**Full-size walking humanoid robot**

**Who needs it**
- Research labs, exhibition teams and factories that try out humanoid work.
- They want a robot of human size that uses rooms, benches and tools made for people.

**Product**
- Two legs, two arms, five-fingered hands, and a head that looks about.
- Premium product; function comes before cost. 50 a year.

**Size and mass**
- About 1,650 mm tall; 60 kg.
- Passes an 800 mm doorway.

**Performance**
- Walks at 5 km/h on level indoor floors, untethered.
- Each arm carries 5 kg at full stretch; the fingers of one hand hold 3 kg.
- At least 550 mm from shoulder to fingertip.
- Runs for 2 hours on 48 V at an average of 350 W.
- Sees depth, and measures the force at each hand.

**Safety**
- A stop button on the body gives a category 1 stop: controlled halt first, power off after.
- The arms must not drop when power fails.

**Use and care**
- Ordinary hall dust; no rain.
- One person changes the battery without tools.
- Users exchange a broken finger themselves.
- Hangs from the customers' test gantry by two M8 lifting eyes with long shanks.
- Looks finished on an exhibition stand.

**Maker**
- A robot builder with its own machine shop and assembly hall. Suppliers cover casting, forging, sheet metal, moulding, printing, gears, heat treatment, coating and electronics.

---

**What the loads say**

1. **Loads.** I add up the links: head 1.0, torso 14.1, pelvis 13.8, arms 2 × 5.0, thighs 2 × 8.4, shins 2 × 5.6 and feet 2 × 0.8 kg, so 68.5 kg or 672 N. I size the joints for that, not for the 60 kg hoped for.

2. **41 driven axes.** Six per leg place a foot at any position and angle within reach. Seven per arm leave the elbow free round obstacles. Six per hand, two for the neck and one for the waist make up the rest.

**One joint unit in five sizes**

3. **Build.** Twenty-one heavy joints share one build: frameless motor, reducer, crossed roller bearing, driver board and hollow shaft. A 10:1 gear would need 60 / (10 × 0.85) = 7.1 Nm from the leg motor, over three times the chosen 2.2 Nm. So the legs and the waist get 33:1 and 49:1 cycloidal reducers, and the arms 100:1 strain wave gears.

4. **Torque path.** Two case dowels take the reaction. In the leg unit each carries 200 / 0.051 / 2 = 1.96 kN, or 100 MPa of shear in 5 mm pins. They stand in radial slots of the reducer's flange, because its pilot already centres it.

**Legs: weight high, joints slim**

5. **Hip.** Yaw comes first, then roll, then pitch. The pitch unit's 200 Nm would tilt the roll unit on its output bearing alone. A second bearing 72 mm behind that one turns this into a force of 2.8 kN.

6. **Knee.** A unit on the knee axis would put a 112 mm drum there. I set it 195 mm higher and drive the shin through a parallelogram with 46 mm levers. The unit's bought parts alone weigh 1.8 kg, so this saves 1.8 × (0.35² − 0.155²) = 0.18 kg m² about the hip. The price is rod force: with the knee straight the arm is 20.5 mm, and 200 / 0.0205 = 9.8 kN. Rod, pins and bearings are laid out for about 10 kN. Past 128° of bend the peak torque is cut to 150 Nm.

7. **Ankle.** A motor on each ankle axis would put drums beside the foot, each working alone. Two units in the calf push two rods instead, so both help on either axis. The 10 and 8 mm rods buckle at about 9.5 and 7.8 kN; the drivers hold them to 2.7 kN.

**What each axis needs and has (rated / peak, Nm)**

- Knee, standing on one leg bent by 30°: 62 kg × 9.81 × 0.099 m = 60; has 60 / 200.
- Hip pitch: a leg of about 2.3 kg m² swung at 50 rad/s² takes 115; has 60 / 200.
- Hip roll, on one leg: 672 N × about 0.08 m = 54; has 70 / 170.
- Hip yaw and waist need no torque against the weight when upright; have 40 / 135.
- Ankle pitch, on the toe's edge: 672 × 0.162 = 109; has 40 / 136. Roll, on the sole's side: 672 × 0.045 = 30; has 28 / 95. Both lose a third at the ends of their range, where pitch's 91 carries the weight only 91 / 672 = 0.135 m forward; the controller must keep it within that.
- Shoulder, with 5 kg at 0.542 m: 27, plus about 12 for the arm, so 39; has 34 / 57.
- Elbow, and arm yaw with the elbow bent, from the same load: 5 × 9.81 × 0.302 = 15, plus the forearm; have 34 / 57.
- Forearm twist, with the hand tilted by 45°: 5 × 9.81 × 0.071 = 3.5; has 6 / 14.
- Wrist: 5 × 9.81 × 0.079 = 3.9 at most, plus the hand. Pitch has 8.5 / 15 and roll 5 / 9, with 0.7 of that at the ends, where roll's rated 3.5 holds 5 kg only briefly.
- Neck: under 1 for a 1 kg head; has 6 / 14.

**Arms and hands**

8. **Brakes only in the arms.** Each arm unit has a spring-applied brake. Its hub slips at 0.38 Nm, which protects the gear. The legs have none: a stop lowers the body first. If power fails, though, they give way and the robot can fall. Can you keep people clear, or must the legs get brakes too?

9. **Wrist.** Drums don't fit a slim wrist, so two self-locking linear actuators in the forearm tilt the hand on a cross. The hand's cable runs through the middle of that cross.

10. **Fingers.** Each has a self-locking actuator in the palm, the thumb a second one in its base, and crossed steel links bend its outer joints. Tendons would need tensioning. Four fingers hooked under a load at 10 N each give 40 N, against 3 × 9.81 = 29 N. For a squeezed load, friction has yet to be worked out.

**Frame and skin**

11. **Frame.** Limb frames and pelvis are aluminium 7075. The torso is 6061, mostly 8 mm plates that are screwed and dowelled. Cranks, ankle rods, crosses and the knee and ankle pins are 42CrMo4.

12. **Skin.** There are 59 nylon shapes. At 50 robots a year, moulding would mean 59 tools for 50 to 500 shots a year each. Sintered nylon needs none. Shell walls are mostly 2.5 mm and seams 0.6 mm.

**Power, stopping and cables**

13. **Pack.** 48 V × 14.5 Ah = 696 Wh. It slides in on two rails and is held by two thumb screws. The torso's side plates reach 8 mm further back than the pack's upper half, but end 6 mm short of it lower down. They are meant to take a fall through the door's buffers, which needs a drop test.

14. **Stop.** The controller brakes every axis, lowers the body and closes the arm brakes. After 1.5 s two contactors in series cut the drives, whatever the controller does.

15. **Cables.** Leg power runs down the hollow hip yaw shaft, so nothing hangs between the hips. It goes on in 9 and 8 mm loops at hip and knee. Arm cores pass through the hollow shafts or roll in short loops beside the drums.

**Making**

- Unit housings, hubs and covers: turned, then drilled or milled, and anodised. The yearly 1,050 units suit repeat turning.
- Frames: milled from sawn blocks or plate. One shin frame serves both legs, and one shoulder saddle both arms.
- Shafts and round pins: turned and ground; the journals that run in plain bushes are hardened.
- Shells, palms and finger segments: sintered and painted. Visor and pale strips: resin. Soles: pressed rubber. Finger links: laser-cut and reamed. Driver and power boards: etched and fitted with their parts.
- Bought: motors, reducers, bearings, brakes, small actuators, rod ends, force sensors, camera, computers, battery and contactors.

**Assembly and service**

1. Build and run in each joint unit on the bench.
2. Fit the yaw units and yokes to the pelvis.
3. Build each leg with its shells, hang it on its yoke, and close the hip with the rear stay.
4. Add waist, torso plates, electronics and shoulder units.
5. Add neck, torso shells, pack and head.
6. Build the arms and bolt them on, threading the cables as each link goes together.

Two screws free a hand, and one frees a finger with its actuator; their leads must be parted as well.

**Check against the brief**

- Height: met; 1,650 mm with knees slightly bent, 1,655 straight.
- Mass 60 kg: missed, by about 8.5 kg, and by more with the changes below. Would you accept that, or must I lighten frames and joint units first? On one bent leg the knee already needs all its rated 60 Nm, so it must be checked again at the final mass; if that is higher, the unit needs a higher rating, or the controller a time limit on this stance.
- Doorway: met; 516 mm across the shoulders with the upper arms straight down and the forearms held forward.
- 5 km/h: to be tested. The stance leg turns at about 95°/s; hip pitch and knee reach 700.
- 5 kg per arm: missed as a lasting hold. At full stretch it needs 39 Nm against 34 rated, so only short lifts are possible. The shoulder pitch and roll units must go up a size, to 39 × 1.15 = 45 rated, as the arm's 12 is an estimate and the twist brake below adds to it. That costs mass, and wider seats and shells.
- 3 kg grip: to be tested.
- Reach: met, 647 mm.
- 2 hours at 350 W: missed, if barely; 696 / 350 = 1.99 h, before losses and ageing. The pack needs six parallel cells instead of five: 696 × 6 / 5 = 835 Wh, or 2.4 h, which leaves 16% for losses and ageing. The case must grow taller for them, the door and side plates with it, and the stop button must move up.
- Force sensing: met, by a sensor in each wrist.
- Depth sensing: to be tested; the camera looks through a tinted visor.
- Category 1 stop: designed in; to be tested.
- Arms on power failure: missed with 5 kg at full stretch, which takes 39 Nm against brakes that hold 27 to 54. An empty arm's shoulder and elbow hold; the forearm twist has no brake and may turn. The larger shoulder units need brakes that hold 45 at their weakest, hence 45 × 54 / 27 = 90 at their strongest, and gears with a higher peak than that; the twist needs a brake too, and a longer forearm to hold it.
- Dust: to be tested. The knee bearings and the units' bearings and gears are sealed, but most units' covers have an open notch for their plugs.
- Battery change: met as to tools, since two thumb screws, a grip and a plug-in socket need none. Without power the legs don't hold the robot up, so whether one person can seat or hang it first is to be tested.
- Finger change: missed as drawn; one screw frees the finger, but its lead runs to a splice in the palm, and no plug is drawn for it. Each finger's lead needs a plug within the user's reach.
- Gantry: met for hanging on upright slings, with two M8 threads in the torso's top plate: 672 / 2 = 336 N each, or 24 MPa of shear in the plate's 3 mm steel dowels; a caught fall is to be tested.
- Finished look: met on limbs, torso and head. The hips stay bare, with open pinch points. A flexible cover round each hip must keep fingers out; whether they can still be pinched through it has to be tested, and so has its effect on stride and cooling.
- Cost: not costed.

Trade-offs I accept: ankle roll falls from 25° to 22° with the toe right down. The two hip yaw angles may total only 70° with both toes out. Still open: the reducer's dogs have 0.03 mm of play in the rotor shaft, so some units may need hand fitting until the tolerances of dogs and slot are worked out.

The model that follows has none of these changes yet. Its release waits for the shoulder units, the twist brake, the larger pack, the finger plugs, the hip covers, the tolerances of dogs and slot, and your answers on the mass and on falls.

design.py (build123d, millimetres) builds the pieces and their assembly, and ends with product, the parts list, where each made piece names the folder of its shop programs. Part 1 of 6:

FILE: design.py
"""NAVIAI, a full-size walking humanoid with 41 driven axes. It faces -y; its left side is +x.

Each link's pieces are drawn in that link's own frame: origin on its joint, z up along the limb, as for the left side.
"""

import math
from collections import defaultdict, namedtuple
from contextlib import contextmanager
from dataclasses import dataclass, replace
from functools import cache
from itertools import accumulate

from build123d import *


# ---------------------------------------------------------------- skeleton

LEFT, RIGHT = 1, -1
SIDES = {LEFT: "Left", RIGHT: "Right"}

YAW_X, ROLL_X, LEG_X = 53, 67, 149  # hip yaw axis, hip roll axis and the leg's middle plane, from the centre
HIP_DROP, THIGH, SHIN, ANKLE_Z = 18, 350, 420, 70  # the hip pitch axis lies HIP_DROP under the roll axis
TORSO_Z, WAIST_LIFT = 160, 6  # the torso's frame above the hip roll axes; the waist flange above that
WAIST_Z = TORSO_Z + WAIST_LIFT
SHOULDER_X, SHOULDER_Y, SHOULDER_Z = 208, 15, 323  # in the torso's frame
UPPER_ARM, FOREARM = 240, 227
ELBOW_AHEAD = 6  # the elbow's axis lies ahead of both limbs, so that it folds to 130 degrees
NECK_Y, NECK_Z, HEAD_Z = -4, 416, 485  # neck flange and nod axis, in the torso's frame

THIGH_FORWARD, SHIN_BACK = 6, 7
HEAD_TURN = -4
ArmPose = namedtuple("ArmPose", "swing spread turn elbow twist flex cock")
ARM_POSE = {LEFT: ArmPose(2, 15, 0, 19, 0, 9, 6), RIGHT: ArmPose(2, 16, 0, 22, 0, 10, 5)}
FINGER_CURL, THUMB_SWING = 15, {LEFT: 70, RIGHT: 45}

HIP_Z = ANKLE_Z + HIP_DROP + THIGH * math.cos(math.radians(THIGH_FORWARD)) + SHIN * math.cos(math.radians(SHIN_BACK))

# ---------------------------------------------------------------- screws

PITCH = {2.5: 0.45, 3: 0.5, 4: 0.7, 5: 0.8, 6: 1, 8: 1.25}
CLEAR = {2.5: 2.9, 3: 3.4, 4: 4.5, 5: 5.5, 6: 6.6, 8: 9}
HEAD_D = {2.5: 4.5, 3: 5.5, 4: 7, 5: 8.5, 6: 10}  # ISO 4762
COUNTERBORE = {2.5: 5.2, 3: 6.2, 4: 8, 5: 9.5, 6: 11}
SLIP, TIGHT, GLUE, LEAD = 0.03, 0.02, 0.04, 0.5  # play of a pilot, interference of a press fit, a glued seat's play, lead-in chamfer
FIRM, NIP = 0.028, 0.2  # interference of a steel ring in aluminium that runs warm; the gap that is left so that screws clamp a ring

# ---------------------------------------------------------------- joint units


@dataclass(frozen=True)
class Unit:
    """One size of joint unit. Its z axis is the output; the output face is z = 0 and the depths run backward from it."""

    name: str
    outer: float
    circle: float  # bolt circle of the case and mounting screws
    count: int  # screws in each ring
    case_screw: tuple
    mount_length: float
    plate: float  # the wall that it is mounted on
    nose: float  # output face ahead of the mounting face
    race: tuple  # crossed roller bearing: bore, outside, width
    pilot: float
    out_circle: float
    out_screw: tuple
    dowel: tuple
    case_dowel: tuple  # two of them take the reducer's torque to the link
    gear: float  # reducer's length
    ratio: float
    stator: tuple  # outside, bore, length of the iron
    rotor_seat: float
    bearing: tuple  # number, bore, outside, width
    tube: float
    brake: float  # its length, or 0
    board: float
    torque: tuple  # rated and peak, N m
    speed: float

    race_bore = property(lambda u: u.race[0])
    race_outer = property(lambda u: u.race[1])
    rollers = property(lambda u: (u.race_bore + u.race_outer) / 2)  # their pitch circle
    race_front = property(lambda u: u.nose + 2)
    race_back = property(lambda u: u.race_front + u.race[2])
    hub_back = property(lambda u: u.race_front + 3)
    shaft_nose = property(lambda u: u.race_back - 4.5)
    gear_back = property(lambda u: u.race_back + u.gear)
    head_bearing = property(lambda u: u.gear_back - 1)
    wall_back = property(lambda u: u.gear_back + 1)
    turns = property(lambda u: 2.5 if u.board == SMALL_BOARD else 3)  # the windings stand so far out of the iron
    iron_front = property(lambda u: u.wall_back + 0.5 + u.turns)
    iron_back = property(lambda u: u.iron_front + u.stator[2])
    shield_front = property(lambda u: u.iron_back + u.turns + 0.5)
    shield_back = property(lambda u: u.shield_front + 2.5)
    tail_bearing = property(lambda u: u.shield_back - 1 - u.bearing[3])
    drum_back = property(lambda u: u.tail_bearing - SPRING_ROOM)  # the rotor's rib stops here
    tail_step = property(lambda u: u.shield_back + 0.5 - STOP_RING)  # a ring on this step leaves the rear inner ring 0.3 to float
    magnet = property(lambda u: u.shield_back + u.brake + 0.5)
    board_seat = property(lambda u: u.magnet + 4.5)
    length = property(lambda u: u.board_seat + 10)
    ceiling = property(lambda u: u.length - 2)  # inside of the cover
    case_seat = property(lambda u: u.nose + 4 + u.case_screw[1])
    out_seat = property(lambda u: 3 if u.out_screw[0] == 4 else 4)  # metal under the heads of the output screws
    flange = property(lambda u: u.out_seat + u.out_screw[0])  # thickness of a link where it is bolted to the output
    journal = property(lambda u: u.bearing[1] + 0.01)  # k5
    tail_journal = property(lambda u: u.bearing[1] - 0.01)  # g5: the rear inner ring slides, and a wave spring pushes it
    shaft_end = property(lambda u: u.bearing[1] - 1)
    spigot = property(lambda u: u.shaft_end + 0.035)  # the shaft's rear end, as ground for the brake's hub
    input_seal = property(lambda u: (17, 23, 3) if u.board == SMALL_BOARD else (25, 32, 4))
    track = property(lambda u: u.shaft_end + 16)  # outside of the motor's encoder ring
    output_track = property(lambda u: u.tube + 6)  # outside of the output's ring; the two lie far enough apart for each sensor to read its own
    lead = property(lambda u: 2 if u.board == SMALL_BOARD else 2.8)  # the motor's leads, over their insulation
    mount_angles = property(lambda u: [360 * k / u.count for k in range(u.count)])
    case_angles = property(lambda u: [360 * (k + 0.5) / u.count for k in range(u.count)])
    dowel_angles = property(lambda u: [way * (90 + 90 / u.count) for way in (1, -1)])


SMALL_BEARING, LARGE_BEARING = ("6802", 15, 24, 5), ("6804", 20, 32, 7)  # sealed on both sides, clearance C3
SMALL_BOARD, LARGE_BOARD, BOARD = 52, 74, 1.6
LEG = Unit("Leg", outer=112, circle=102, count=6, case_screw=(5, 60), mount_length=16, plate=5.5, nose=9, race=(60, 90, 13), pilot=28, out_circle=48,
           out_screw=(6, 25), dowel=(5, 24), case_dowel=(5, 30), gear=13.5, ratio=-33, stator=(92, 64, 17), rotor_seat=48, bearing=LARGE_BEARING, tube=14,
           brake=0, board=LARGE_BOARD, torque=(60, 200), speed=700)
HIP = Unit("Hip", outer=96, circle=88, count=6, case_screw=(4, 55), mount_length=16, plate=5, nose=8, race=(50, 80, 13), pilot=26, out_circle=40,
           out_screw=(5, 25), dowel=(4, 24), case_dowel=(4, 30), gear=12.5, ratio=-49, stator=(80, 56, 10), rotor_seat=42, bearing=LARGE_BEARING, tube=14,
           brake=0, board=LARGE_BOARD, torque=(40, 135), speed=600)
HIP_ROLL = replace(HIP, name="Hip roll", case_screw=(4, 60), stator=(80, 56, 18), torque=(70, 170))  # a longer motor: standing on one leg takes 50 to 60 N m
ANKLE = Unit("Ankle", outer=84, circle=77, count=4, case_screw=(3, 45), mount_length=12, plate=4.5, nose=7, race=(45, 70, 10), pilot=18, out_circle=33,
             out_screw=(4, 20), dowel=(3, 20), case_dowel=(3, 24), gear=9.5, ratio=-49, stator=(61, 42, 9), rotor_seat=32, bearing=SMALL_BEARING, tube=10,
             brake=0, board=SMALL_BOARD, torque=(21, 72), speed=540)
ARM = Unit("Arm", outer=70, circle=63, count=4, case_screw=(3, 50), mount_length=12, plate=4.5, nose=7, race=(40, 56, 8), pilot=18, out_circle=29,
           out_screw=(4, 20), dowel=(3, 20), case_dowel=(3, 24), gear=10, ratio=-100, stator=(56, 38, 10.5), rotor_seat=30, bearing=SMALL_BEARING, tube=10,
           brake=6, board=SMALL_BOARD, torque=(34, 57), speed=390)
DOWEL_SLOT = (0.06, 0.4)  # play of a case dowel in the reducer's flange: across its slot, and along the radius
REAR_DOWEL = (3, 60)  # in place of the case dowels, where an arm unit hangs by its cover
REAR_ANGLES = (67.5, -67.5, 157.5, -157.5)  # an arm unit can also be mounted by its cover
SIDE_ANGLES, SIDE_DEPTH, SIDE_THREAD = (0, 90, 150, 180, 210, 270), 36, 8.5  # tapped holes for shells in an arm unit's motor housing
BOARD_ANGLES, NOTCH, PLUG_HEIGHT = (90, 270), 24, 3
LEAD_ANGLES = {SMALL_BOARD: (163, 180, 197), LARGE_BOARD: (165, 180, 195)}  # the motor's three leads
BRIDGE_X, TRANSISTOR_HEIGHT = {SMALL_BOARD: -16.7, LARGE_BOARD: -25.4}, 1  # a driver's six transistors stand in one row
GAP_PADS = {SMALL_BOARD: (6, 25), LARGE_BOARD: (8, 36)}  # width and length of the thermal pad over that row
LEAD_HOLE, BRAKE_LEAD = 3.4, (-6, 16.5)
THERMISTOR_ANGLE, THERMISTOR_LEAD, THERMISTOR_PADS = -125, 0.8, 2.54  # its two leads share a fourth hole, under their pads
STOP_RING = 1.2
SPRING_STRIP, SPRING_ROOM, SPRING_PRESS = 0.3, 1.5, 0.2  # a rotor's wave spring: its strip, its fitted length, and how far it is drawn into its ring
DOG = (4, 2.5)  # width and depth of the slot in a rotor shaft
TRUNNION, TRUNNION_BEARING = 14, ("6904", 20, 37, 9)  # stub on the cover of a hip roll unit, whose end is 5 thick

SERVO_D, SERVO_LENGTH, SERVO_OUT, SERVO_REAR = 50, 44, 28, 40  # bought actuator of neck and forearm, and its two bolt circles
DIAGONALS, SERVO_PINS = (45, 135, 225, 315), (21, (90, 270))  # two 3 mm pins in each of its faces locate it

# ---------------------------------------------------------------- pelvis and legs

YOKE_UNDER = 76  # above the roll axis
YAW_Z = YOKE_UNDER + HIP.flange
ROLL_Y = -44
YOKE_FRONT, YOKE_HALF = ROLL_Y - HIP.flange, 29
STAY_Y = ROLL_Y + HIP_ROLL.length + 5
CAP_D, CAP_ANGLES = 75, (-20, 160)
PELVIS_TOP, PELVIS_HALF, PELVIS_DEEP = WAIST_Z - HIP.flange, 46, 66
LID_SCREWS = [(x, y) for x in (-30, 30) for y in (-55, 55)]
IMU_Z, IMU_SCREWS = 131, (-14, 14)

THIGH_OUT = -15  # output faces of the hip pitch and knee units, from the leg's middle plane
WEB_IN, WEB_OUT, THIGH_RIM = THIGH_OUT + LEG.nose - LEG.plate, THIGH_OUT + LEG.nose, 36
KNEE_UNIT = (-5, -155)
CABLE_HOLE, SERVO_HOLE = 12, 9  # each takes a rubber bush
LEG_CABLE_Y = 10  # the legs' cores come down into the pelvis one behind the other
STAY_CABLE, STAY_LIP = (-18, 58), 2  # where a leg's cable passes its stay; the shoulder behind the stay's bearing
THIGH_CABLE, GROMMET = (22, -76), 22  # where the cables pass the web
LEVER, LEVER_ANGLE, LEVER_BOSS = 46, 118, 14.5  # knee crank and shin lever alike; the angle from +y toward +z with the knee straight
KNEE_FOLD, KNEE_STOP = 135, -3  # the knee's range ends at the first; the lever meets the thigh's stop at the second
ROD_X, ROD_THICK, ROD_PIN, ROD_EYE = THIGH_OUT - LEG.flange - 0.3, 8, 18, 15
CRANK_STUB, LEVER_SHANK, LEVER_GRIP = 14, 16, 21  # the crank's stub; the lever pin's shank, and how deep it is pressed in
F7, BUSH_SEAT = {8: 7.985, 10: 9.985, 18: 17.98}, 0.01  # journals in wrapped bushes, ISO 3547, and the H7 seats of these
KNEE_HALF, KNEE_PIN, KNEE_BEARING = 24, 20, (37, 12)  # two tapered roller bearings 32904, back to back
KNEE_CUP, KNEE_SEAL = 9, 0.3  # the width of a cup, and the sheet of a Nilos ring
KNEE_INSIDE = KNEE_HALF - KNEE_SEAL - KNEE_BEARING[1]  # the bearings' inner faces
KNEE_HEAD, KNEE_SHIM = 23, 0.7  # the shin's radius round the knee; the shim is picked from 0.3 to 1.4 in steps of 0.02
KNEE_BORE = KNEE_BEARING[0] - 2 * TIGHT
CHEEK_X = (-43, -35)
# Four M6 of class 12.9, drawn to 14 kN each, keep the cheek's foot shut up to twice the 220 N m that tips it; two dowels take the shear
CHEEK_SCREWS, CHEEK_DOWELS = ((7.5, -226), (7.5, -244), (29, -229), (28, -260)), ((7.5, -262), (29, -212))
CHEEK_SEAT, CHEEK_DOWEL = CHEEK_X[0] + 6.5, (8, 24)

SHIN_HALF, SHIN_FACE = 28, -68.5
ANKLE_OUT = SHIN_HALF + ANKLE.nose - ANKLE.plate
CALF_UNITS = {1: (-22, -105), -1: (-14, -195)}  # the upper unit drives the rod on +x, the lower one that on -x
ANKLE_CRANK, CRANK_ANGLE, CRANK_THICK = 34, -16, ANKLE.flange  # the crank keeps an arm of 18 or more over the whole range
BallJoint = namedtuple("BallJoint", "ball neck reach thread eye width")
CRANK_JOINT, HEEL_JOINT = BallJoint(14, 9, 10, CRANK_THICK, 20, 6), BallJoint(16, 8, 12, 10, 24, 7)
EYE_REACH, EYE_THREAD, LOCK_NUT, HEXAGON = 30, 14, 4, 13
ANKLE_RODS, ROD_THREAD = {1: 10, -1: 8}, EYE_THREAD + LOCK_NUT + 3  # they buckle at 9.5 and 7.8 kN; the crank gives 3.9 at the most
HEEL_HALF, POST_TOP, HEEL_BALL = 11, 8, (33, -10)
FORK_GAP, FORK_HALF, POST_GAP, POST_OUT, BUSH_FLANGE = 12, 20, 18, 26, 1
CROSS_GRIP = 0.025  # interference of the ankle's pins in the cross
FOOT_UNDER, FOOT_TOP, SOLE_TOP = -63, -50, -60

# ---------------------------------------------------------------- torso and head

SIDE_IN, SIDE_OUT, BASE_TOP = 88, 96, WAIST_LIFT + 20
SHELF_Z, RIB_Z, TOP_Z, DECK = 80, 151, 364, 8  # undersides of the cross plates, and their thickness
BASE_ROW = BASE_TOP - 8
SIDE_SCREWS = {"base": (5, ((-24, BASE_ROW), (0, BASE_ROW), (24, BASE_ROW))), "shelf": (4, ((-40, SHELF_Z + 4), (40, SHELF_Z + 4), (86, SHELF_Z + 4))),
               "rib": (4, ((-43, RIB_Z + 4), (-25, RIB_Z + 4))), "bulkhead": (4, ((10, 120), (10, 255))), "top": (4, ((-14, TOP_Z + 4), (44, TOP_Z + 4)))}
SIDE_DOWELS = {"base": (6, ((-39, BASE_ROW), (39, BASE_ROW))), "shelf": (3, ((-28, SHELF_Z + 4), (72, SHELF_Z + 4))), "rib": (3, ()),
               "bulkhead": (3, ((10, 135), (10, 240))), "top": (3, ((-4, TOP_Z + 4), (34, TOP_Z + 4)))}
BULKHEAD_Y = (6, 14)
BATTERY = (160, 18, 104, SHELF_Z + DECK + 4, 262)  # width, front, back, underside, top
GUARD_Y = 112  # the side plates stand so far back, and take a fall before the pack does
RAIL_X, RAIL_SCREWS, RAIL_TONGUE = 72, (30, 80), (3, 10, 14)  # the groove in the pack's side: depth, and from and to above the shelf
SHELF_BACK, PACK_SCREWS, PACK_GRIP = 98, (-20, 20), (-40, 40, 215, 237, 8)
THUMB_SCREW, BARREL_NUT = (4, 20), (8, 90)  # two DIN 464 hold the pack; each runs in a steel barrel nut of this size, so far back in the shelf
CHARGER_Z, CHARGER_D, CHARGER_WELL = 165, 16, 38  # the pack's GX16 charging socket, and the door's well round it
DOOR_BUFFERS = ((SHELF_BACK, 120), (GUARD_Y, 235))
COMPUTER_Z, POWER_Z, CONTROLLER_Y = 224, 135, -42
DOCK_Z, DOCK_SCREWS, DOCK_DEPTH = 126, (-28, 28), 10
POWER_BOARD, POWER_HOLES = (150, 70), [(x, y) for x in (-70, 70) for y in (-30, 30)]
POWER_LEADS = {"battery plus": (8, DOCK_Z - POWER_Z), "battery minus": (-8, DOCK_Z - POWER_Z), "to contactors": (23, DOCK_Z - POWER_Z), "from contactors": (-25, DOCK_Z - POWER_Z)}
POWER_PLUGS = {"left leg": (10, -28), "right leg": (-10, -28), "waist": (-4, 16), "left arm": (56, 29), "right arm": (-56, 29), "neck": (56, 19), "computer": (16, 28),
               "controller": (-55, -28), "stop": (-60, 18), "left fan": (66, 8), "right fan": (-66, 8), "left coil": (66, -2), "right coil": (-66, -2), "resistor": (56, -28)}
LEG_FUSE = (31, -28)  # each holder's peg
CONTACTOR_AT, CONTACTOR_EARS, CONTACTOR_STUD = (-15, 50), (-27, 27), (25, 9, 27)  # on each side plate; a stud's tip is so far up, aside and in
RESISTOR_AT, RESISTOR_EARS = (-34, 120), ((-20, -11), (20, 11))  # on the left side plate
FAN_AT, FAN_HOLES = (-22, 215), [(u, v) for u in (-16, 16) for v in (-16, 16)]  # 40 mm fan
PITCH_X = SHOULDER_X - 47  # output face of the shoulder pitch unit
BARREL_CIRCLE, BARREL_ANGLES, BARREL_WALL = 88, (0, 90, 180, 225, 270, 315), 3
BARREL_D, SOCKET_SCREW_X = 78, 149
BARREL_PLAY = 0.04  # of the pitch unit's dowels in the barrel's reamed holes
STOP_Y, STOP_Z = 113, 312
LIFTING_EYES = ((-72, 14), (72, 14))
SHELF_TOP, CAMERA_Y = 44, -70  # of the head frame

# ---------------------------------------------------------------- arms and hands

ARM_ROLL_Y = -32.5
ARM_YOKE_Z = -48
ARM_YAW_Z = ARM_YOKE_Z - ARM.length
ELBOW_X, EAR_X = 31, 29.3  # elbow output face; where the forearm's ears begin
ARM_BEAM_X, ARM_LINK_TOP, ELBOW_CUP = 14.5, 12, 78  # the arm link's inner face, its flange on the yaw output, and its cup round the elbow unit
TWIST_TOP = -54
TWIST_Z = TWIST_TOP - SERVO_LENGTH + FOREARM  # twist flange above the wrist's centre
WRIST_BALL, WRIST_STUD, WRIST_CABLE, WRIST_MOUTH = (11, 17), 14, 6.8, 12
STUD_BALL, STUD_NECK, STUD_HEXAGON, STUD_THREAD = 10, 4, 7, (5, 4.8)  # the actuator's peak bends the neck with 235 MPa, the rated load with 160
CROSS_HALF, CROSS_BORE, WRIST_PIN, WRIST_BUSH = 9, 7.8, (4, 10), (9, 0.75, 4)  # the bush: its flange, its wall and its length
EAR_IN, EAR_OUT, EAR_R = CROSS_HALF + WRIST_BUSH[1] + 0.05, 14, 5  # the ears of both forks
POST_HALF, SUPPLY_Z, SUPPLY_SCREWS = 6, (48, 88), (44, 92)
WRIST_DECK, SENSOR_TOP, SENSOR_UNDER = -WRIST_STUD, -19, -28
SENSOR_SCREWS, PALM_SCREWS = ((-12.5, 4), (-10, -9), (10, -9), (12.5, 4)), [(x, y) for x in (-5, 5) for y in (-9, 9)]
SENSOR_PINS, PLATE_UNDER = (26, (90, 270)), SENSOR_UNDER - 5  # two 3 mm pins in the sensor's face take the twist
BLADE_X, BLADE_HALF, BLADE_END, BLADE_SCREWS = (8.5, 13.5), 15, -48.5, ((-9, -41), (9, -41))  # the palm plate's blade
FINGER_X = 4
KNUCKLES = {"index": (-28.5, -92), "middle": (-9.5, -95), "ring": (9.5, -92), "little": (28.5, -88)}
PHALANX = (36, 25, 24)
MOTOR_TAIL, MOTOR_LUG, LUG_WALL = 32, (1, 6.2, 6), 1.5  # a finger actuator's length; its tail lug from and to, and its length; nylon under its screw
THUMB_ROOT, THUMB_JOINT, THUMB_LEAN = (-7, -25, -40), (29, -17), 25

# ---------------------------------------------------------------- skins
# Rows of (z, x0, x1, y0, y1, fullness): 2 is an ellipse, 8 nearly square

WALL, SEAM = 2.5, 0.6

HEAD_SKIN = (
    (-37, -22, 22, -84, -14, 2.2), (-30, -37, 37, -98, 14, 2.2), (-15, -53, 53, -110, 38, 2.2), (8, -63, 63, -115, 56, 2.3),
    (40, -71, 71, -117, 72, 2.3), (68, -73, 73, -114, 79, 2.3), (95, -68, 68, -102, 74, 2.3), (120, -55, 55, -77, 58, 2.2),
    (138, -38, 38, -50, 38, 2.1), (148, -21, 21, -27, 20, 2), (152, -6, 6, -9, 3, 2))
NECK_SKIN = (
    (360, -68, 68, -86, 70, 2.2), (390, -58, 58, -68, 57, 2.2), (412, -47, 47, -54, 44, 2.1), (432, -43, 43, -48, 40, 2),
    (460, -43, 43, -47, 39, 2), (485, -43, 43, -47, 39, 2))
TORSO_SKIN = (
    (4, -106, 106, -120, 90, (3.2, 3.2)), (20, -117, 117, -125, 102, (3.2, 3.5)), (50, -128, 128, -127, 112, (3.2, 3.8)),
    (100, -134, 134, -130, 117, (3.2, 4)), (150, -139, 139, -133, 121, (3.2, 4)), (200, -152, 152, -135, 127, (3.4, 4.2)),
    (245, -157, 157, -134, 129, (3.5, 4.2)), (290, -151, 151, -128, 124, (3.5, 3.8)), (330, -139, 139, -113, 114, (3.3, 3.4)),
    (360, -125, 125, -92, 100, 3), (381, -108, 108, -64, 82, 2.8), (393, -84, 84, -40, 62, 2.5), (399, -56, 56, -18, 42, 2.2))
SHOULDER_SKIN = (
    (-90, -42, 44, -43, 43, 2.2), (-72, -43, 49, -46, 46, 2.3), (-48, -43, 50, -49, 48, (2.9, 2.6)), (-20, -45, 50, -52, 48, (4.2, 3)),
    (5, -46.5, 49, -53, 47, (5, 3.2)), (24, -40.5, 43, -53, 46, (5, 3.2)), (38, -28.5, 31, -52, 43, (4.5, 3)), (45.5, -15, 16, -47, 37, 3.2), (48, -5, 5, -32, 24, 2.6))
UPPER_ARM_SKIN = (
    (-236, -36, 36, -36, 30, 3), (-200, -39, 39, -38, 38, 2.8), (-160, -40, 41, -41, 41, 2.5), (-120, -41, 43, -42, 42, 2.3),
    (-84, -42, 44, -43, 43, 2.2))
FOREARM_SKIN = (
    (-223, -33, 33, -27, 39.5, 2.2), (-205, -33, 33, -27, 39.5, 2.3), (-160, -35, 35, -30, 42, 2.5), (-110, -40, 40, -34, 46, 2.8),
    (-62, -43, 43, -35, 47, 3.2), (-30, -45, 44, -39, 46, 4.4), (0, -46, 44, -43, 43, 5.5), (20, -46, 44, -38, 38, 5.5),
    (33, -45, 43, -27, 27, 5), (40, -41, 40, -15, 15, 4.5), (43, -34, 34, -5, 5, 4))
PALM_SKIN = (
    (-88, -9, 17, -40, 40, 4), (-70, -12, 18, -40, 40, 4), (-50, -15, 19, -36, 37, 3.6), (-32, -18, 19, -28, 29, 3),
    (-18, -20, 20, -24, 26, (2.7, 4.2)), (0, -21, 21, -24, 27, (2.7, 4.2)))
THIGH_SKIN = (
    (-379, -46, 42, -56, 34, 7), (-335, -47, 45, -63, 42, 7), (-292, -47, 52, -73, 50, 6), (-256, -47, 61, -74, 55, 6),
    (-232, -38, 66, -74, 57, 6), (-205, -35, 69, -74, 60, 7), (-155, -35, 70, -75, 63, 7), (-100, -35, 70, -75, 66, 7),
    (-45, -35, 70, -72, 68, 7), (0, -35, 70, -68, 68, 7), (30, -35, 70, -61, 61, 7), (50, -35, 68, -43, 43, 7),
    (60, -33, 64, -26, 26, 6), (65, -28, 55, -9, 9, 4))
KNEE_SKIN = (
    (-66, -30, 30, -76, -6, 3.8), (-52, -33, 33, -80, 0, 3.8), (-20, -36, 36, -80, 4, 4), (20, -38, 38, -74, 6, 4.5), (66, -38, 38, -60, 8, 5))
SHIN_SKIN = (
    (-410, -17, 17, -40, 10, 3.5), (-360, -24, 24, -48, 6, 3.5), (-290, -29, 29, -62, 0, 3.6), (-230, -32, 32, -74, -6, 3.8),
    (-170, -34, 34, -81, -12, 4), (-110, -35, 35, -84, -16, 4), (-84, -34, 34, -83, -16, 4), (-72, -31, 31, -78, -18, 3.6), (-67, -25, 25, -71, -22, 3))
CALF_SKIN = (
    (-388, -33, 33, -20, 38, (3, 6)), (-370, -38.5, 38.5, -26, 42, (3, 6)), (-330, -43, 43, -32, 42, (3.2, 6)), (-280, -49.5, 49.5, -41, 40, (3.4, 7)),
    (-250, -54.5, 54.5, -50, 39, (3.7, 8)), (-225, -56, 56, -56, 39, (3.8, 8)), (-195, -56, 56, -60, 39.5, (3.8, 8)), (-178, -56, 56, -62, 37, (3.8, 8)),
    (-156, -56, 56, -63, 32, (3.8, 8)), (-102, -56.5, 56.5, -65, 30, (3.8, 8.5)), (-80, -56.5, 56.5, -62, 24, (4, 8)), (-65, -56, 56, -53, 13, (4, 5)),
    (-58, -47, 47, -45, 3, 3.6), (-55, -33, 33, -36, -7, 3))
SHOE_SKIN = (
    (-70, -35, 35, -120, 56, (2.8, 4)), (-63, -40, 40, -135, 64, (2.8, 4)), (-52, -43, 43, -145, 68, (2.7, 3.8)), (-42, -43, 43, -146, 68, (2.6, 3.6)),
    (-33, -41, 41, -130, 63, (2.4, 3.6)), (-24, -39, 39, -96, 57, (2.3, 4)), (-15, -37, 37, -64, 52, (2.3, 4.5)), (-5, -35, 35, -45, 48, (2.4, 5)))
HEEL_SKIN = (
    (-70, -45, 45, -16, 50, 4), (-63, -49, 49, -22, 57, 4), (-52, -50, 50, -24, 60, 4), (-43, -47, 47, -22, 58, 3.8), (-37.5, -40, 40, -15, 52, 3.5),
    (-35, -28, 28, -4, 40, 3))
TOE_SKIN = (
    (-70, -44, 44, -162, -60, 2.8), (-63, -50, 50, -179, -51, 2.8), (-52, -52, 52, -184, -47, 2.7), (-42, -49, 49, -175, -49, 2.6),
    (-35, -41, 41, -154, -55, 2.5), (-31, -27, 27, -128, -63, 2.3), (-29.5, -10, 10, -100, -76, 2))

# Where a shell is screwed on: (shell, point on the frame, way out). The M2.5 head sits SHELL_SEAT above the frame
SHELL_SEAT, SHELL_BOSS = 3, 9
OUT, IN, AHEAD, BEHIND, UP, DOWN = (1, 0, 0), (-1, 0, 0), (0, -1, 0), (0, 1, 0), (0, 0, 1), (0, 0, -1)
ARM_SIDE_Z = ARM_YAW_Z + SIDE_DEPTH
FIXINGS = {
    "thigh": [("thigh shell", (THIGH_RIM, 0, -300), OUT), ("thigh shell", (THIGH_RIM, -50, -265), OUT),
              *[("thigh panel", (THIGH_RIM, y, z), OUT) for y, z in ((-50, -78), (48, -78), (36, -215))],
              *[("thigh inner cover", (WEB_IN, y, z), IN) for y, z in ((4, -96), (43, -119), (44, -200), (42, -240))],
              *[("thigh back", (x, 58, -100), BEHIND) for x in (0, 26)]],
    "shin": [*[("knee cap", (way * KNEE_HALF, -54, -22), (way, 0, 0)) for way in (1, -1)],
             *[("shin shell", point, AHEAD) for point in ((0, -65, -78), (-24, SHIN_FACE, -160), (24, SHIN_FACE, -160))],
             *[(f"calf cover {way}", (way * x, y, z), (way, 0, 0)) for way in (1, -1) for x, y, z in ((SHIN_HALF, -52, -150), (FORK_HALF, -8, -345))]],
    "foot": [("shoe", (38, -100, -55), OUT), ("shoe", (-38, -100, -55), IN), *[("heel block", (x, 50, -55), BEHIND) for x in (-12, 12)]],
    "side": [("chest", (SIDE_OUT, 40, 166), OUT), *[("flank", (SIDE_OUT, y, z), OUT) for y, z in ((-38, 122), (36, 122))],
             *[("back", (SIDE_OUT, 94, z), OUT) for z in (185, 258)]],
    "pack": [("door", (x, BATTERY[2], z), BEHIND) for x in (-68, 68) for z in (120, 240)],
    "rib": [("belly", (x, -120, RIB_Z + 4), AHEAD) for x in (-46, -15, 15, 46)],
    "top": [*[("chest", (x, -12, TOP_Z + DECK), UP) for x in (-70, 70)], *[("back", (x, 36, TOP_Z + DECK), UP) for x in (-70, 70)],
            *[("neck cover", (x, 30, TOP_Z + DECK), UP) for x in (-40, 40)]],
    "head": [*[(f"helmet half {way}", (way * 50, y, SHELF_TOP - 4), (way, 0, 0)) for way in (1, -1) for y in (-29, -9)],
             *[("face rim", (x, -60, SHELF_TOP), UP) for x in (-44, 44)], *[("crown", (x, 12, SHELF_TOP), UP) for x in (-20, 20)]],
    "arm yoke": [*[("shoulder front", (x, ARM_ROLL_Y - ARM.flange, z), AHEAD) for x, z in ((-7, 24), (-21, 13), (-22, -14))],
                 ("shoulder back", (0, ARM.outer / 2, ARM_YOKE_Z + 3.5), BEHIND)],
    "arm yaw": [(shell, (ARM.outer / 2 * math.sin(math.radians(a)), ARM.outer / 2 * math.cos(math.radians(a)), ARM_SIDE_Z),
                 (math.sin(math.radians(a)), math.cos(math.radians(a)), 0))
                for shell, a in (("shoulder back", 0), ("shoulder front", 150), ("shoulder front", 180), ("shoulder front", 210))],
    "arm link": [*[("upper arm shell", (28.5, 4, z), OUT) for z in (-135, -165)], ("upper arm panel", (ARM_BEAM_X, -9, -150), IN),
                 ("upper arm cuff", (ARM_BEAM_X, 2, -187), IN)],
    "forearm link": [("forearm shell", (ELBOW_X + ARM.flange, y, -40), OUT) for y in (-2, 12)],
}
FOREARM_SPLIT = -10
FOREARM_LINES = (((24, -66), (-3, -76), (-3, -182), (22, -203), (36, -206)), ((5, -53), (5, -62), (-11, -71)), ((-11, -189), (2, -197), (-11, -206)))
FOREARM_SCREWS = ((-27, -66), (-24, -135), (-18.5, -197), (39, -70), (39, -100), (33, -197))  # y and z of the screws that join its two shells
FOREARM_RIBS = ((TWIST_TOP - 6, TWIST_TOP - 2), (TWIST_TOP - 41, TWIST_TOP - 37))  # they close round the twist actuator, which so carries the casing

# ---------------------------------------------------------------- sketches and lofts

CUT, FAR = Mode.SUBTRACT, 600


def polar(radius, degrees, centre=(0, 0)):
    return centre[0] + radius * math.cos(math.radians(degrees)), centre[1] + radius * math.sin(math.radians(degrees))


def outline(*corners):
    """A face through corners (u, v), or (u, v, radius) where the corner is rounded."""
    spots, ends, edges = [Vector(c[:2]) for c in corners], [], []
    for k, corner in enumerate(corners):
        here = spots[k]
        a, b = (spots[k - 1] - here).normalized(), (spots[(k + 1) % len(spots)] - here).normalized()
        radius, half = corner[2] if len(corner) > 2 else 0, math.radians(a.get_angle(b)) / 2
        leg = radius / math.tan(half)
        ends.append((here + a * leg, here + (a + b).normalized() * (radius / math.sin(half) - radius) if radius else None, here + b * leg))
    for (start, middle, end), following in zip(ends, ends[1:] + ends[:1]):
        if middle is not None:
            edges.append(Edge.make_three_point_arc(start, middle, end))
        if (following[0] - end).length > 1e-6:
            edges.append(Edge.make_line(end, following[0]))
    return Face(Wire(edges))


def belt(*wheels):
    """A face drawn tight round circles (u, v, radius), listed anticlockwise; a negative radius is a hollow."""
    runs, edges = [], []
    for (u, v, r), (p, q, s) in zip(wheels, wheels[1:] + wheels[:1]):
        angle = math.degrees(math.atan2(q - v, p - u) - math.acos((r - s) / math.hypot(p - u, q - v)))
        runs.append((angle, polar(r, angle, (u, v)), polar(s, angle, (p, q))))
    for (u, v, r), before, after in zip(wheels, runs[-1:] + runs[:-1], runs):
        turn = (after[0] - before[0]) % 360 - (360 if r < 0 else 0)
        if r:
            edges.append(Edge.make_three_point_arc(before[2], polar(r, before[0] + turn / 2, (u, v)), after[1]))
        edges.append(Edge.make_line(after[1], after[2]))
    return Face(Wire(edges))


def disc(diameter, u=0, v=0):
    return Face(Wire.make_circle(diameter / 2, Plane((u, v, 0))))


def oblong(u0, u1, v0, v1, radius=0):
    return outline((u0, v0, radius), (u1, v0, radius), (u1, v1, radius), (u0, v1, radius))


def paired(*corners):
    """An outline that is symmetric about u = 0, from the corners of one half."""
    return outline(*corners, *[(-c[0], *c[1:]) for c in corners[::-1] if c[0]])


def stroke(width, *spots):
    """A narrow band along a polyline."""
    spots = [Vector(p) for p in spots]
    ways = [(b - a).normalized().cross(Vector(0, 0, 1)) for a, b in zip(spots, spots[1:])]
    mitres = [(a + b) * (width / 2 / (1 + a.dot(b))) for a, b in zip(ways[:1] + ways, ways + ways[-1:])]
    return outline(*[tuple(p + m)[:2] for p, m in zip(spots, mitres)], *[tuple(p - m)[:2] for p, m in zip(spots, mitres)][::-1])


VIEWS = {"x": (Plane.YZ, Vector(1, 0, 0)), "y": (Plane.XZ, Vector(0, 1, 0)), "z": (Plane.XY, Vector(0, 0, 1))}


def prism(axis, sketch, start=-FAR, end=FAR):
    """The sketch drawn out along x (it holds y and z), y (x and z) or z (x and y)."""
    plane, way = VIEWS[axis]
    return Solid.extrude(Pos(way * start) * (plane * sketch), way * (end - start))


def slab(axis, start, end, *sketches, mode=Mode.ADD):
    """Extrudes sketches from start to end along an axis of the piece."""
    plane, way = VIEWS[axis]
    extrude([Pos(way * start) * (plane * sketch) for sketch in sketches], amount=end - start, dir=way, mode=mode)


def spin(*corners, mode=Mode.ADD):
    """Revolves a half section of (diameter, z) or (diameter, z, chamfer) about z."""
    revolve(half_section(corners), Axis.Z, mode=mode)


def chamfered(corners):
    """A half section's points as (diameter, z), with each chamfer cut."""
    spots, points = [Vector(c[0] / 2, c[1]) for c in corners], []
    for k, (corner, here) in enumerate(zip(corners, spots)):
        neighbours = spots[k - 1], spots[(k + 1) % len(spots)]
        points += [here + (other - here).normalized() * corner[2] for other in neighbours] if len(corner) > 2 else [here]
    return [(round(2 * p.X, 6), round(p.Y, 6)) for p in points]


def half_section(corners):
    return Face(Wire.make_polygon([(d / 2, 0, z) for d, z in chamfered(corners)]))


def peg(place, diameter, start, end):
    """A cylinder along the z axis of a place."""
    return Solid.make_cylinder(diameter / 2, end - start, Plane(place * Pos(0, 0, start)))


def facing(point, normal, across=None, side=LEFT):
    """The place at a point whose z axis is the normal; mirrored for the right side."""
    flip = lambda v: (side * v[0], v[1], v[2])
    across = across or ((0, 0, 1) if abs(normal[2]) < 0.9 else (1, 0, 0))
    return Plane(flip(point), x_dir=flip(across), z_dir=flip(normal)).location


def around(diameter, angles, z=0):
    return [Pos(*polar(diameter / 2, angle), z) for angle in angles]


def cut(*tools):
    add([solid for tool in tools for solid in (tool if isinstance(tool, list) else [tool])], mode=CUT)


def tapped(place, size, depth):
    """A blind tapped hole, down from the place, with its tap drill three pitches deeper."""
    return [peg(place, size, -depth, 0.5), peg(place, size - PITCH[size], -depth - 3 * PITCH[size], -depth)]


def counterbored(place, size, under, over):
    """A clearance hole for a screw whose head bears on the place."""
    return [peg(place, CLEAR[size], -under, 0), peg(place, COUNTERBORE[size], 0, over)]


def seat(place, diameter, depth):
    """A bore down from the place, with its lead-in."""
    mouth = [(0, 0), (diameter + 2 * LEAD, 0), (diameter, -LEAD), (diameter, -depth), (0, -depth)]
    return place * Solid.revolve(half_section(mouth), 360, Axis.Z)


def slot_seat(place, width, length, depth):
    """A slot down from the place and along its x axis, with its lead-in."""
    run = (length - width) / 2
    rim = lambda radius, z: Pos(0, 0, z) * belt((run, 0, radius), (-run, 0, radius))
    mouth = Solid.extrude_taper(rim(width / 2 + LEAD, 0), (0, 0, -LEAD), 45)
    return [place * mouth, place * Solid.extrude(rim(width / 2, 0), (0, 0, -depth))]


def section(z, x0, x1, y0, y1, front, back):
    """One row of a skin: four corner curves, as full as a superellipse of that power."""
    x, y, edges = (x0 + x1) / 2, (y0 + y1) / 2, []
    for across, deep, power in ((x1 - x, y1 - y, back), (x0 - x, y1 - y, back), (x0 - x, y0 - y, front), (x1 - x, y0 - y, front)):
        full = (2 ** (-1 / power) - 0.707) / 0.23
        handle, corner = 0.39 + 0.61 * full, 0.79 + 0.21 * full
        poles = [(x + across * u, y + deep * v, z) for u, v in ((1, 0), (1, handle), (corner, corner), (handle, 1), (0, 1))]
        edges.append(Edge.make_bezier(*poles[:: 1 if across * deep > 0 else -1]))
    return Wire(edges)


def even(rows, count=20):
    """Rows at even steps, each with its slopes, on curves that pass through the given ones and never overshoot them."""
    rows = [(*r[:5], *(r[5] if isinstance(r[5], tuple) else (r[5], r[5]))) for r in rows]
    steps = [math.hypot(b[0] - a[0], max(abs(v - u) for u, v in zip(a[1:5], b[1:5]))) for a, b in zip(rows, rows[1:])]
    rates = [[(v - u) / h for u, v in zip(a, b)] for a, b, h in zip(rows, rows[1:], steps)]
    slopes = [rates[0], *([2 * p * q / (p + q) if p * q > 0 else 0 for p, q in zip(a, b)] for a, b in zip(rates, rates[1:])), rates[-1]]
    starts = [0, *accumulate(steps)]

    def row(s):
        k = max(i for i in range(len(steps)) if starts[i] <= s or not i)
        t, h = (s - starts[k]) / steps[k], steps[k]
        return [(1 + 2 * t) * (1 - t) ** 2 * a + t * (1 - t) ** 2 * h * p + t * t * (3 - 2 * t) * b + t * t * (t - 1) * h * q
                for a, b, p, q in zip(rows[k], rows[k + 1], slopes[k], slopes[k + 1])]

    laid = [row(starts[-1] * i / (count - 1)) for i in range(count)]
    return [(r, [b - a for a, b in zip(laid[max(k - 1, 0)], laid[min(k + 1, count - 1)])]) for k, r in enumerate(laid)]


@cache
def skin(rows, depth=0):
    """The smooth solid through a skin's rows, or the one that lies so deep under it. Under a domed end it stops short; it runs past an open one."""
    sections, laid = [], even(rows)
    for k, (row, rate) in enumerate(laid):
        leans = [math.atan2(way * rate[i], rate[0]) for i, way in ((1, -1), (2, 1), (3, -1), (4, 1))]
        weights = [math.tan(lean) ** 2 + 1e-6 for lean in leans]
        rise = depth * sum(w * math.sin(lean) for w, lean in zip(weights, leans)) / sum(weights)
        sides = [row[i] - way * (depth - rise * math.sin(lean)) / math.cos(lean) for (i, way), lean in zip(((1, -1), (2, 1), (3, -1), (4, 1)), leans)]
        if depth and k in (0, len(laid) - 1) and abs(rise) < 0.8 * abs(depth):
            rise = 0.5 if k else -0.5
        sections.append(section(row[0] + rise, *sides, *row[5:]))
    return Solid.make_loft(sections)


# ---------------------------------------------------------------- link frames in the stance

PELVIS = Pos(0, 0, HIP_Z)
TORSO = PELVIS * Pos(0, 0, TORSO_Z)
NECK = TORSO * Pos(0, NECK_Y, NECK_Z) * Rot(0, 0, HEAD_TURN)
HEAD = NECK * Pos(0, 0, HEAD_Z - NECK_Z)
Leg = namedtuple("Leg", "hip thigh shin foot")
Arm = namedtuple("Arm", "shoulder root upper fore wrist cross hand")


def leg_frames(side):
    thigh = PELVIS * Pos(side * LEG_X, 0, -HIP_DROP) * Rot(-THIGH_FORWARD, 0, 0)
    shin = thigh * Pos(0, 0, -THIGH) * Rot(THIGH_FORWARD + SHIN_BACK, 0, 0)
    return Leg(PELVIS * Pos(side * ROLL_X, 0, 0), thigh, shin, shin * Pos(0, 0, -SHIN) * Rot(-SHIN_BACK, 0, 0))


def arm_frames(side):
    pose = ARM_POSE[side]
    shoulder = TORSO * Pos(side * SHOULDER_X, SHOULDER_Y, SHOULDER_Z) * Rot(-pose.swing, 0, 0)
    root = shoulder * Rot(0, -side * pose.spread, 0)
    upper = root * Rot(0, 0, side * pose.turn)
    fore = upper * Pos(0, -ELBOW_AHEAD, -UPPER_ARM) * Rot(-pose.elbow, 0, 0)
    wrist = fore * Pos(0, ELBOW_AHEAD, -FOREARM) * Rot(0, 0, side * pose.twist)
    cross = wrist * Rot(pose.flex, 0, 0)
    return Arm(shoulder, root, upper, fore, wrist, cross, cross * Rot(0, side * pose.cock, 0))


# ---------------------------------------------------------------- pieces of the joint units
# A turned piece's half section is a list of (diameter, z), with a chamfer as a third number

FLIP, HALF_TURN = Rot(180, 0, 0), {LEFT: Location(), RIGHT: Rot(0, 0, 180)}


def output_housing_section(u):
    """Its back stands clear of the reducer's flange, so that the case screws clamp the outer ring."""
    lip, back, seal = u.nose - 2.5, u.race_back + 2 - NIP, u.rollers + 3
    return [(seal, -lip, LEAD), (u.race_outer - SLIP, -lip, LEAD), (u.race_outer - SLIP, -u.nose), (u.outer, -u.nose, LEAD), (u.outer, -back, LEAD),
            (u.race_outer, -back, LEAD), (u.race_outer, -u.race_front), (seal, -u.race_front)]


def case_dowel_holes(u, fit):
    return [peg(place, u.case_dowel[0] + fit, -u.length - 10, u.plate + 1 - u.nose) for place in around(u.circle, u.dowel_angles)]


def make_output_housing(u):
    with BuildPart() as housing:
        spin(*output_housing_section(u))
        cut([peg(place, u.case_screw[0], -u.gear_back, 0) for place in around(u.circle, u.mount_angles + u.case_angles)], case_dowel_holes(u, -TIGHT))
    return housing.part


def output_hub_section(u):
    """Its back stands clear of the reducer's output, so that the output screws clamp the inner ring. The encoder tube stops on the step in its bore."""
    back = u.hub_back - NIP
    return [(u.tube - 2, 2, LEAD), (u.pilot - SLIP, 2, LEAD), (u.pilot - SLIP, 0), (u.rollers - 3, 0, LEAD), (u.rollers - 3, -u.race_front),
            (u.race_bore + TIGHT, -u.race_front), (u.race_bore + TIGHT, -back, 0.3), (u.tube + GLUE, -back, LEAD), (u.tube + GLUE, 0), (u.tube - 2, 0)]


def make_output_hub(u):
    with BuildPart() as hub:
        spin(*output_hub_section(u))
        cut([peg(place, CLEAR[u.out_screw[0]], -u.race_back, 1) for place in around(u.out_circle, u.case_angles)])
        cut(peg(Pos(u.out_circle / 2, 0), u.dowel[0] - TIGHT, -u.race_back, 1))
    return hub.part


def bearing_bore(u):
    """The bore for a rotor bearing's outer ring: as tight as the bearing allows, which aluminium keeps up to 90 deg C and more."""
    return round(u.bearing[2] - min(FIRM, u.bearing[2] / 1000), 3)


def motor_housing_section(u):
    outside, front, back = u.bearing[2], u.gear_back - 2, u.shield_front + 1.5
    return [(outside - 3, -front), (u.race_outer - SLIP, -front, LEAD), (u.race_outer - SLIP, -u.gear_back), (u.outer, -u.gear_back, LEAD), (u.outer, -back, LEAD),
            (u.stator[0] + GLUE, -back, LEAD), (u.stator[0] + GLUE, -u.iron_front), (bearing_bore(u), -u.iron_front, 0.3), (bearing_bore(u), -u.head_bearing),
            (outside - 3, -u.head_bearing)]

def side_hole(angle):
    return Rot(0, 0, angle) * facing((ARM.outer / 2, 0, -SIDE_DEPTH), OUT)


def make_motor_housing(u):
    """The front windings lie in the groove between the bearing's neck and the stator's shoulder."""
    with BuildPart() as housing:
        spin(*motor_housing_section(u))
        slab("z", -u.iron_front, -u.wall_back, disc(u.stator[0] - 3) - disc(u.bearing[2] + 4), mode=CUT)
        cut([peg(place, CLEAR[u.case_screw[0]], -u.length, 0) for place in around(u.circle, u.case_angles)])
        if u is HIP:
            flutes = [angle + step for angle in u.mount_angles for step in (-16, 0, 16)]
            cut([peg(place, 12, -u.length, -u.gear_back - 7) for place in around(u.outer + 8, flutes)])
        if u is ARM:
            cut([peg(side_hole(angle), 2.5, -SIDE_THREAD, 0.5) for angle in SIDE_ANGLES], case_dowel_holes(u, TIGHT))
    return housing.part


def rotor_shaft_section(u):
    bore, journal, shoulder, nose = u.tube + 1.5, u.journal, u.bearing[1] + 2.5, u.shaft_end - GLUE
    head, step, end = u.head_bearing + u.bearing[3], u.tail_step, u.magnet + 1.5
    return [(bore, -u.shaft_nose), (nose, -u.shaft_nose, 0.3), (nose, -u.head_bearing), (journal, -u.head_bearing - LEAD), (journal, -head), (shoulder, -head),
            (shoulder, -head - 0.5), (u.rotor_seat - GLUE, -head - 0.5), (u.rotor_seat - GLUE, -u.drum_back, LEAD), (u.tail_journal, -u.drum_back),
            (u.tail_journal, LEAD - step), (u.spigot, -step), (u.spigot, -end, 0.3), (bore, -end)]


def make_rotor_shaft(u):
    """Its nose is a slip fit in the reducer's input, and turns there until the slot finds the dogs."""
    with BuildPart() as shaft:
        spin(*rotor_shaft_section(u))
        slab("z", -u.shaft_nose - DOG[1], 0, oblong(-20, 20, -DOG[0] / 2, DOG[0] / 2), mode=CUT)
    return shaft.part


def end_shield_section(u):
    _, _, outside, _ = u.bearing
    neck, well, shoulder, step = outside + 4, u.track + 8, u.shield_front + 1.5, u.board_seat - 1.5
    return [(bearing_bore(u), -u.tail_bearing, LEAD), (neck, -u.tail_bearing, LEAD), (neck, -u.shield_front), (u.stator[0], -u.shield_front, LEAD),
            (u.stator[0], -shoulder), (u.outer, -shoulder, LEAD), (u.outer, -step, LEAD), (u.board + 2 - SLIP, -step), (u.board + 2 - SLIP, -u.board_seat, 0.3),
            (well, -u.board_seat), (well, -u.shield_back), (outside - 3, -u.shield_back), (outside - 3, 1 - u.shield_back), (bearing_bore(u), 1 - u.shield_back)]


def board_screws(u):
    return around(u.board - 6.5, BOARD_ANGLES)


def lead_holes(u):
    return around(u.board - 7.6, LEAD_ANGLES[u.board])


def thermistor_hole(u):
    return around(u.board - 7.6, [THERMISTOR_ANGLE])[0]


def wire_ways(u):
    return [*lead_holes(u), thermistor_hole(u)]


def make_end_shield(u):
    """Carries the rear rotor bearing and the brake; the board lies on its rim and on two lands."""
    reach, land = u.board / 2 - 1, u.board / 2 - 3.25
    with BuildPart() as shield:
        spin(*end_shield_section(u))
        with BuildSketch(Plane.XY.offset(-u.board_seat)) as recess:
            Circle(reach)
            with Locations((0, land + 2), (0, -land - 2)):
                SlotOverall(10.5, 6.5, rotation=90, mode=CUT)
            fillet([v for v in recess.vertices() if abs(v.X) < 4 and math.hypot(v.X, v.Y) > reach - 0.01], 1.6)
        extrude(amount=2.5, mode=CUT)
        cut([peg(place, CLEAR[u.case_screw[0]], -u.length, 0) for place in around(u.circle, u.case_angles)])
        cut([peg(place, 2.5, -u.length, 0) for place in board_screws(u)], [peg(place, LEAD_HOLE, -u.length, 0) for place in wire_ways(u)])
        if u is ARM:
            cut(case_dowel_holes(u, TIGHT))
    return shield.part


def make_lead_sleeve(u):
    return make_ring(u.lead + 0.15, LEAD_HOLE - GLUE, u.board_seat - 2.5 - u.shield_front)


def unit_cover_section(u, trunnion=False):
    front, way, back = u.board_seat - 1.5, u.tube - 2, u.length + (3 if trunnion else 0)
    journal, collar = TRUNNION_BEARING[1] - 0.01, TRUNNION_BEARING[1] + 3
    tail = [(collar, -back), (collar, -u.length - 4.7), (journal, -u.length - 4.7), (journal, -u.length - TRUNNION, LEAD), (way, -u.length - TRUNNION, LEAD)]
    rim = [(u.outer, 3 - back), (u.outer - 24, -back)] if u is ANKLE else [(u.outer, -back, 3 if u is LEG else 1.5)]  # the long ankle rod passes over the bevel
    return [(u.board + 2, -front, 0.3), (u.outer, -front, LEAD), *rim, *(tail if trunnion else [(way, -back, LEAD)]),
            (way, -u.ceiling), (u.board + 2, -u.ceiling)]


def make_unit_cover(u, trunnion=False):
    """Flutes sink the case screws; the notch lets the plugs' leads out."""
    size = u.case_screw[0]
    flute = belt((u.circle / 2, 0, HEAD_D[size] / 2 + 0.4), (u.outer / 2 + 5, 0, HEAD_D[size] / 2 + 0.4))
    with BuildPart() as cover:
        spin(*unit_cover_section(u, trunnion))
        slab("z", -u.length - TRUNNION, -u.case_seat, *[Rot(0, 0, angle) * flute for angle in u.case_angles], mode=CUT)
        slab("z", -u.length - TRUNNION, 0, oblong(u.board / 2 - 5, u.outer, -NOTCH / 2, NOTCH / 2, 3.2), mode=CUT)
        cut([peg(place, CLEAR[size], -u.length, 0) for place in around(u.circle, u.case_angles)])
        if u is ARM:
            cut([peg(place, size, -u.length, 0) for place in around(u.circle, REAR_ANGLES)], case_dowel_holes(u, TIGHT))
    return cover.part


def make_gap_pad(u):
    """Sticks in the cover and lies on the transistors, whose heat it leads into the case; drawn as squeezed."""
    (width, length), x = GAP_PADS[u.board], BRIDGE_X[u.board]
    with BuildPart() as pad:
        slab("z", 0, u.ceiling - u.board_seat - BOARD - TRANSISTOR_HEIGHT, oblong(x - width / 2, x + width / 2, -length / 2, length / 2))
    return pad.part


def make_encoder_tube(u):
    """Brings the output's angle to the board, and keeps the cable off the rotor shaft."""
    with BuildPart() as tube:
        spin((u.tube - 2, 0), (u.tube, 0), (u.tube, -u.magnet - 3), (u.tube - 2, -u.magnet - 3))
    return tube.part


def make_driver_board(diameter):
    u = ARM if diameter == SMALL_BOARD else HIP
    with BuildPart() as board:
        Cylinder(diameter / 2, BOARD, align=(Align.CENTER, Align.CENTER, Align.MIN))
        Hole(u.tube / 2 - 0.5)
        with Locations(*board_screws(u)):
            Hole(1.35)
        with Locations(*lead_holes(u)):
            Hole((2.15 if u is ARM else 3) / 2)
    return board.part


def make_ring(bore, outside, width):
    """A bought ring that stands on z = 0: a bearing's ring, a bush, a spacer."""
    with BuildPart() as ring:
        edge = min(0.3, width / 5, (outside - bore) / 8)
        spin((bore, 0, edge), (outside, 0, edge), (outside, width, edge), (bore, width, edge))
    return ring.part


def make_bearing_ring(bore, outside, width, inner):
    third = (outside - bore) * 0.32
    return make_ring(bore, bore + third, width) if inner else make_ring(bore + third + 0.3, outside, width)


def make_wave_spring(u):
    """Three waves, between the rotor's drum and the rear inner ring. It holds both outer rings on their shoulders."""
    _, bore, outside, _ = u.bearing
    rim, low, high = bore + 0.3 * (outside - bore), SPRING_STRIP / 2, SPRING_ROOM + SPRING_PRESS - SPRING_STRIP / 2
    waves = ((-1.1, low), (-0.88, low), (-0.55, high), (-0.4, high), (0.4, low), (0.55, low), (0.88, high), (1.1, high))
    with BuildPart() as spring:
        slab("z", -1, 3, disc(rim) - disc(bore + 0.3))
        slab("y", -rim, rim, stroke(SPRING_STRIP, *[(share * rim / 2, z) for share, z in waves]), mode=Mode.INTERSECT)
    return spring.part


def make_roller_ring(u, inner):
    return make_ring(u.race_bore, u.rollers - 0.2, u.race[2]) if inner else make_ring(u.rollers + 0.1, u.race_outer, u.race[2])


def make_lip_seal(shaft, bore, width):
    """Drawn free: 0.3 over its bore, and its lip 0.4 under the shaft."""
    with BuildPart() as seal:
        spin((bore + 0.3, 0), (bore + 0.3, width), (shaft + 1, width), (shaft - 0.4, width - 2), (shaft - 0.4, width - 2.5), (shaft + 2.5, width - 1),
             (bore - 2, width - 1), (bore - 2, 0))
    return seal.part


def output_seal(u):
    return u.rollers - 3, u.rollers + 3, 4


def make_reducer_ring(u):
    """The pin ring, or circular spline, with a pilot at each end. The front one centres it and clamps the roller bearing; the dowels stand in radial slots."""
    # The reducers are ordered with this flange
    # The order places each slot within 0.02 of its plane through the pilot's axis
    width, length = (u.case_dowel[0] + play for play in DOWEL_SLOT)
    with BuildPart() as ring:
        spin((u.rollers + 2, -u.race_back), (u.race_outer - SLIP, -u.race_back, LEAD), (u.race_outer - SLIP, -u.race_back - 2), (u.outer - 0.4, -u.race_back - 2),
             (u.outer - 0.4, -u.gear_back), (u.race_outer, -u.gear_back), (u.race_outer, 2.2 - u.gear_back), (u.rollers + 2, 2.2 - u.gear_back))
        cut([peg(place, CLEAR[u.case_screw[0]], -u.length, 0) for place in around(u.circle, u.case_angles)])
        cut(*[slot_seat(Rot(0, 0, angle) * Pos(u.circle / 2, 0, -u.race_back - 2), width, length, u.gear) for angle in u.dowel_angles])
    return ring.part


def carrier_threads(u):
    return [(u.out_screw[0], place * Pos(0, 0, -u.hub_back), u.out_screw[0] + 4) for place in around(u.out_circle, u.case_angles)]


def make_reducer_output(u):
    """The output flange with its drive pins and the two cycloid discs, or the flexspline. It holds the seal of the input."""
    (_, seal, width), back = u.input_seal, u.gear_back - 2.3
    with BuildPart() as carrier:
        spin((u.tube + 1, -u.hub_back), (u.race_bore, -u.hub_back, LEAD), (u.race_bore, -u.race_back), (u.rollers - 1.5, -u.race_back), (u.rollers - 1.5, -u.race_back - 0.5),
             (u.rollers + 1.4, -u.race_back - 0.5), (u.rollers + 1.4, -back), (seal, -back), (seal, width - u.race_back), (seal - 3, width - u.race_back),
             (seal - 3, 0.3 - u.shaft_nose), (u.tube + 1, 0.3 - u.shaft_nose))
        cut([peg(place, size, -depth, 1) for size, place, depth in carrier_threads(u)])
        cut(peg(Pos(u.out_circle / 2, 0), u.dowel[0] - TIGHT, 3 - u.dowel[1], 0))
    return carrier.part
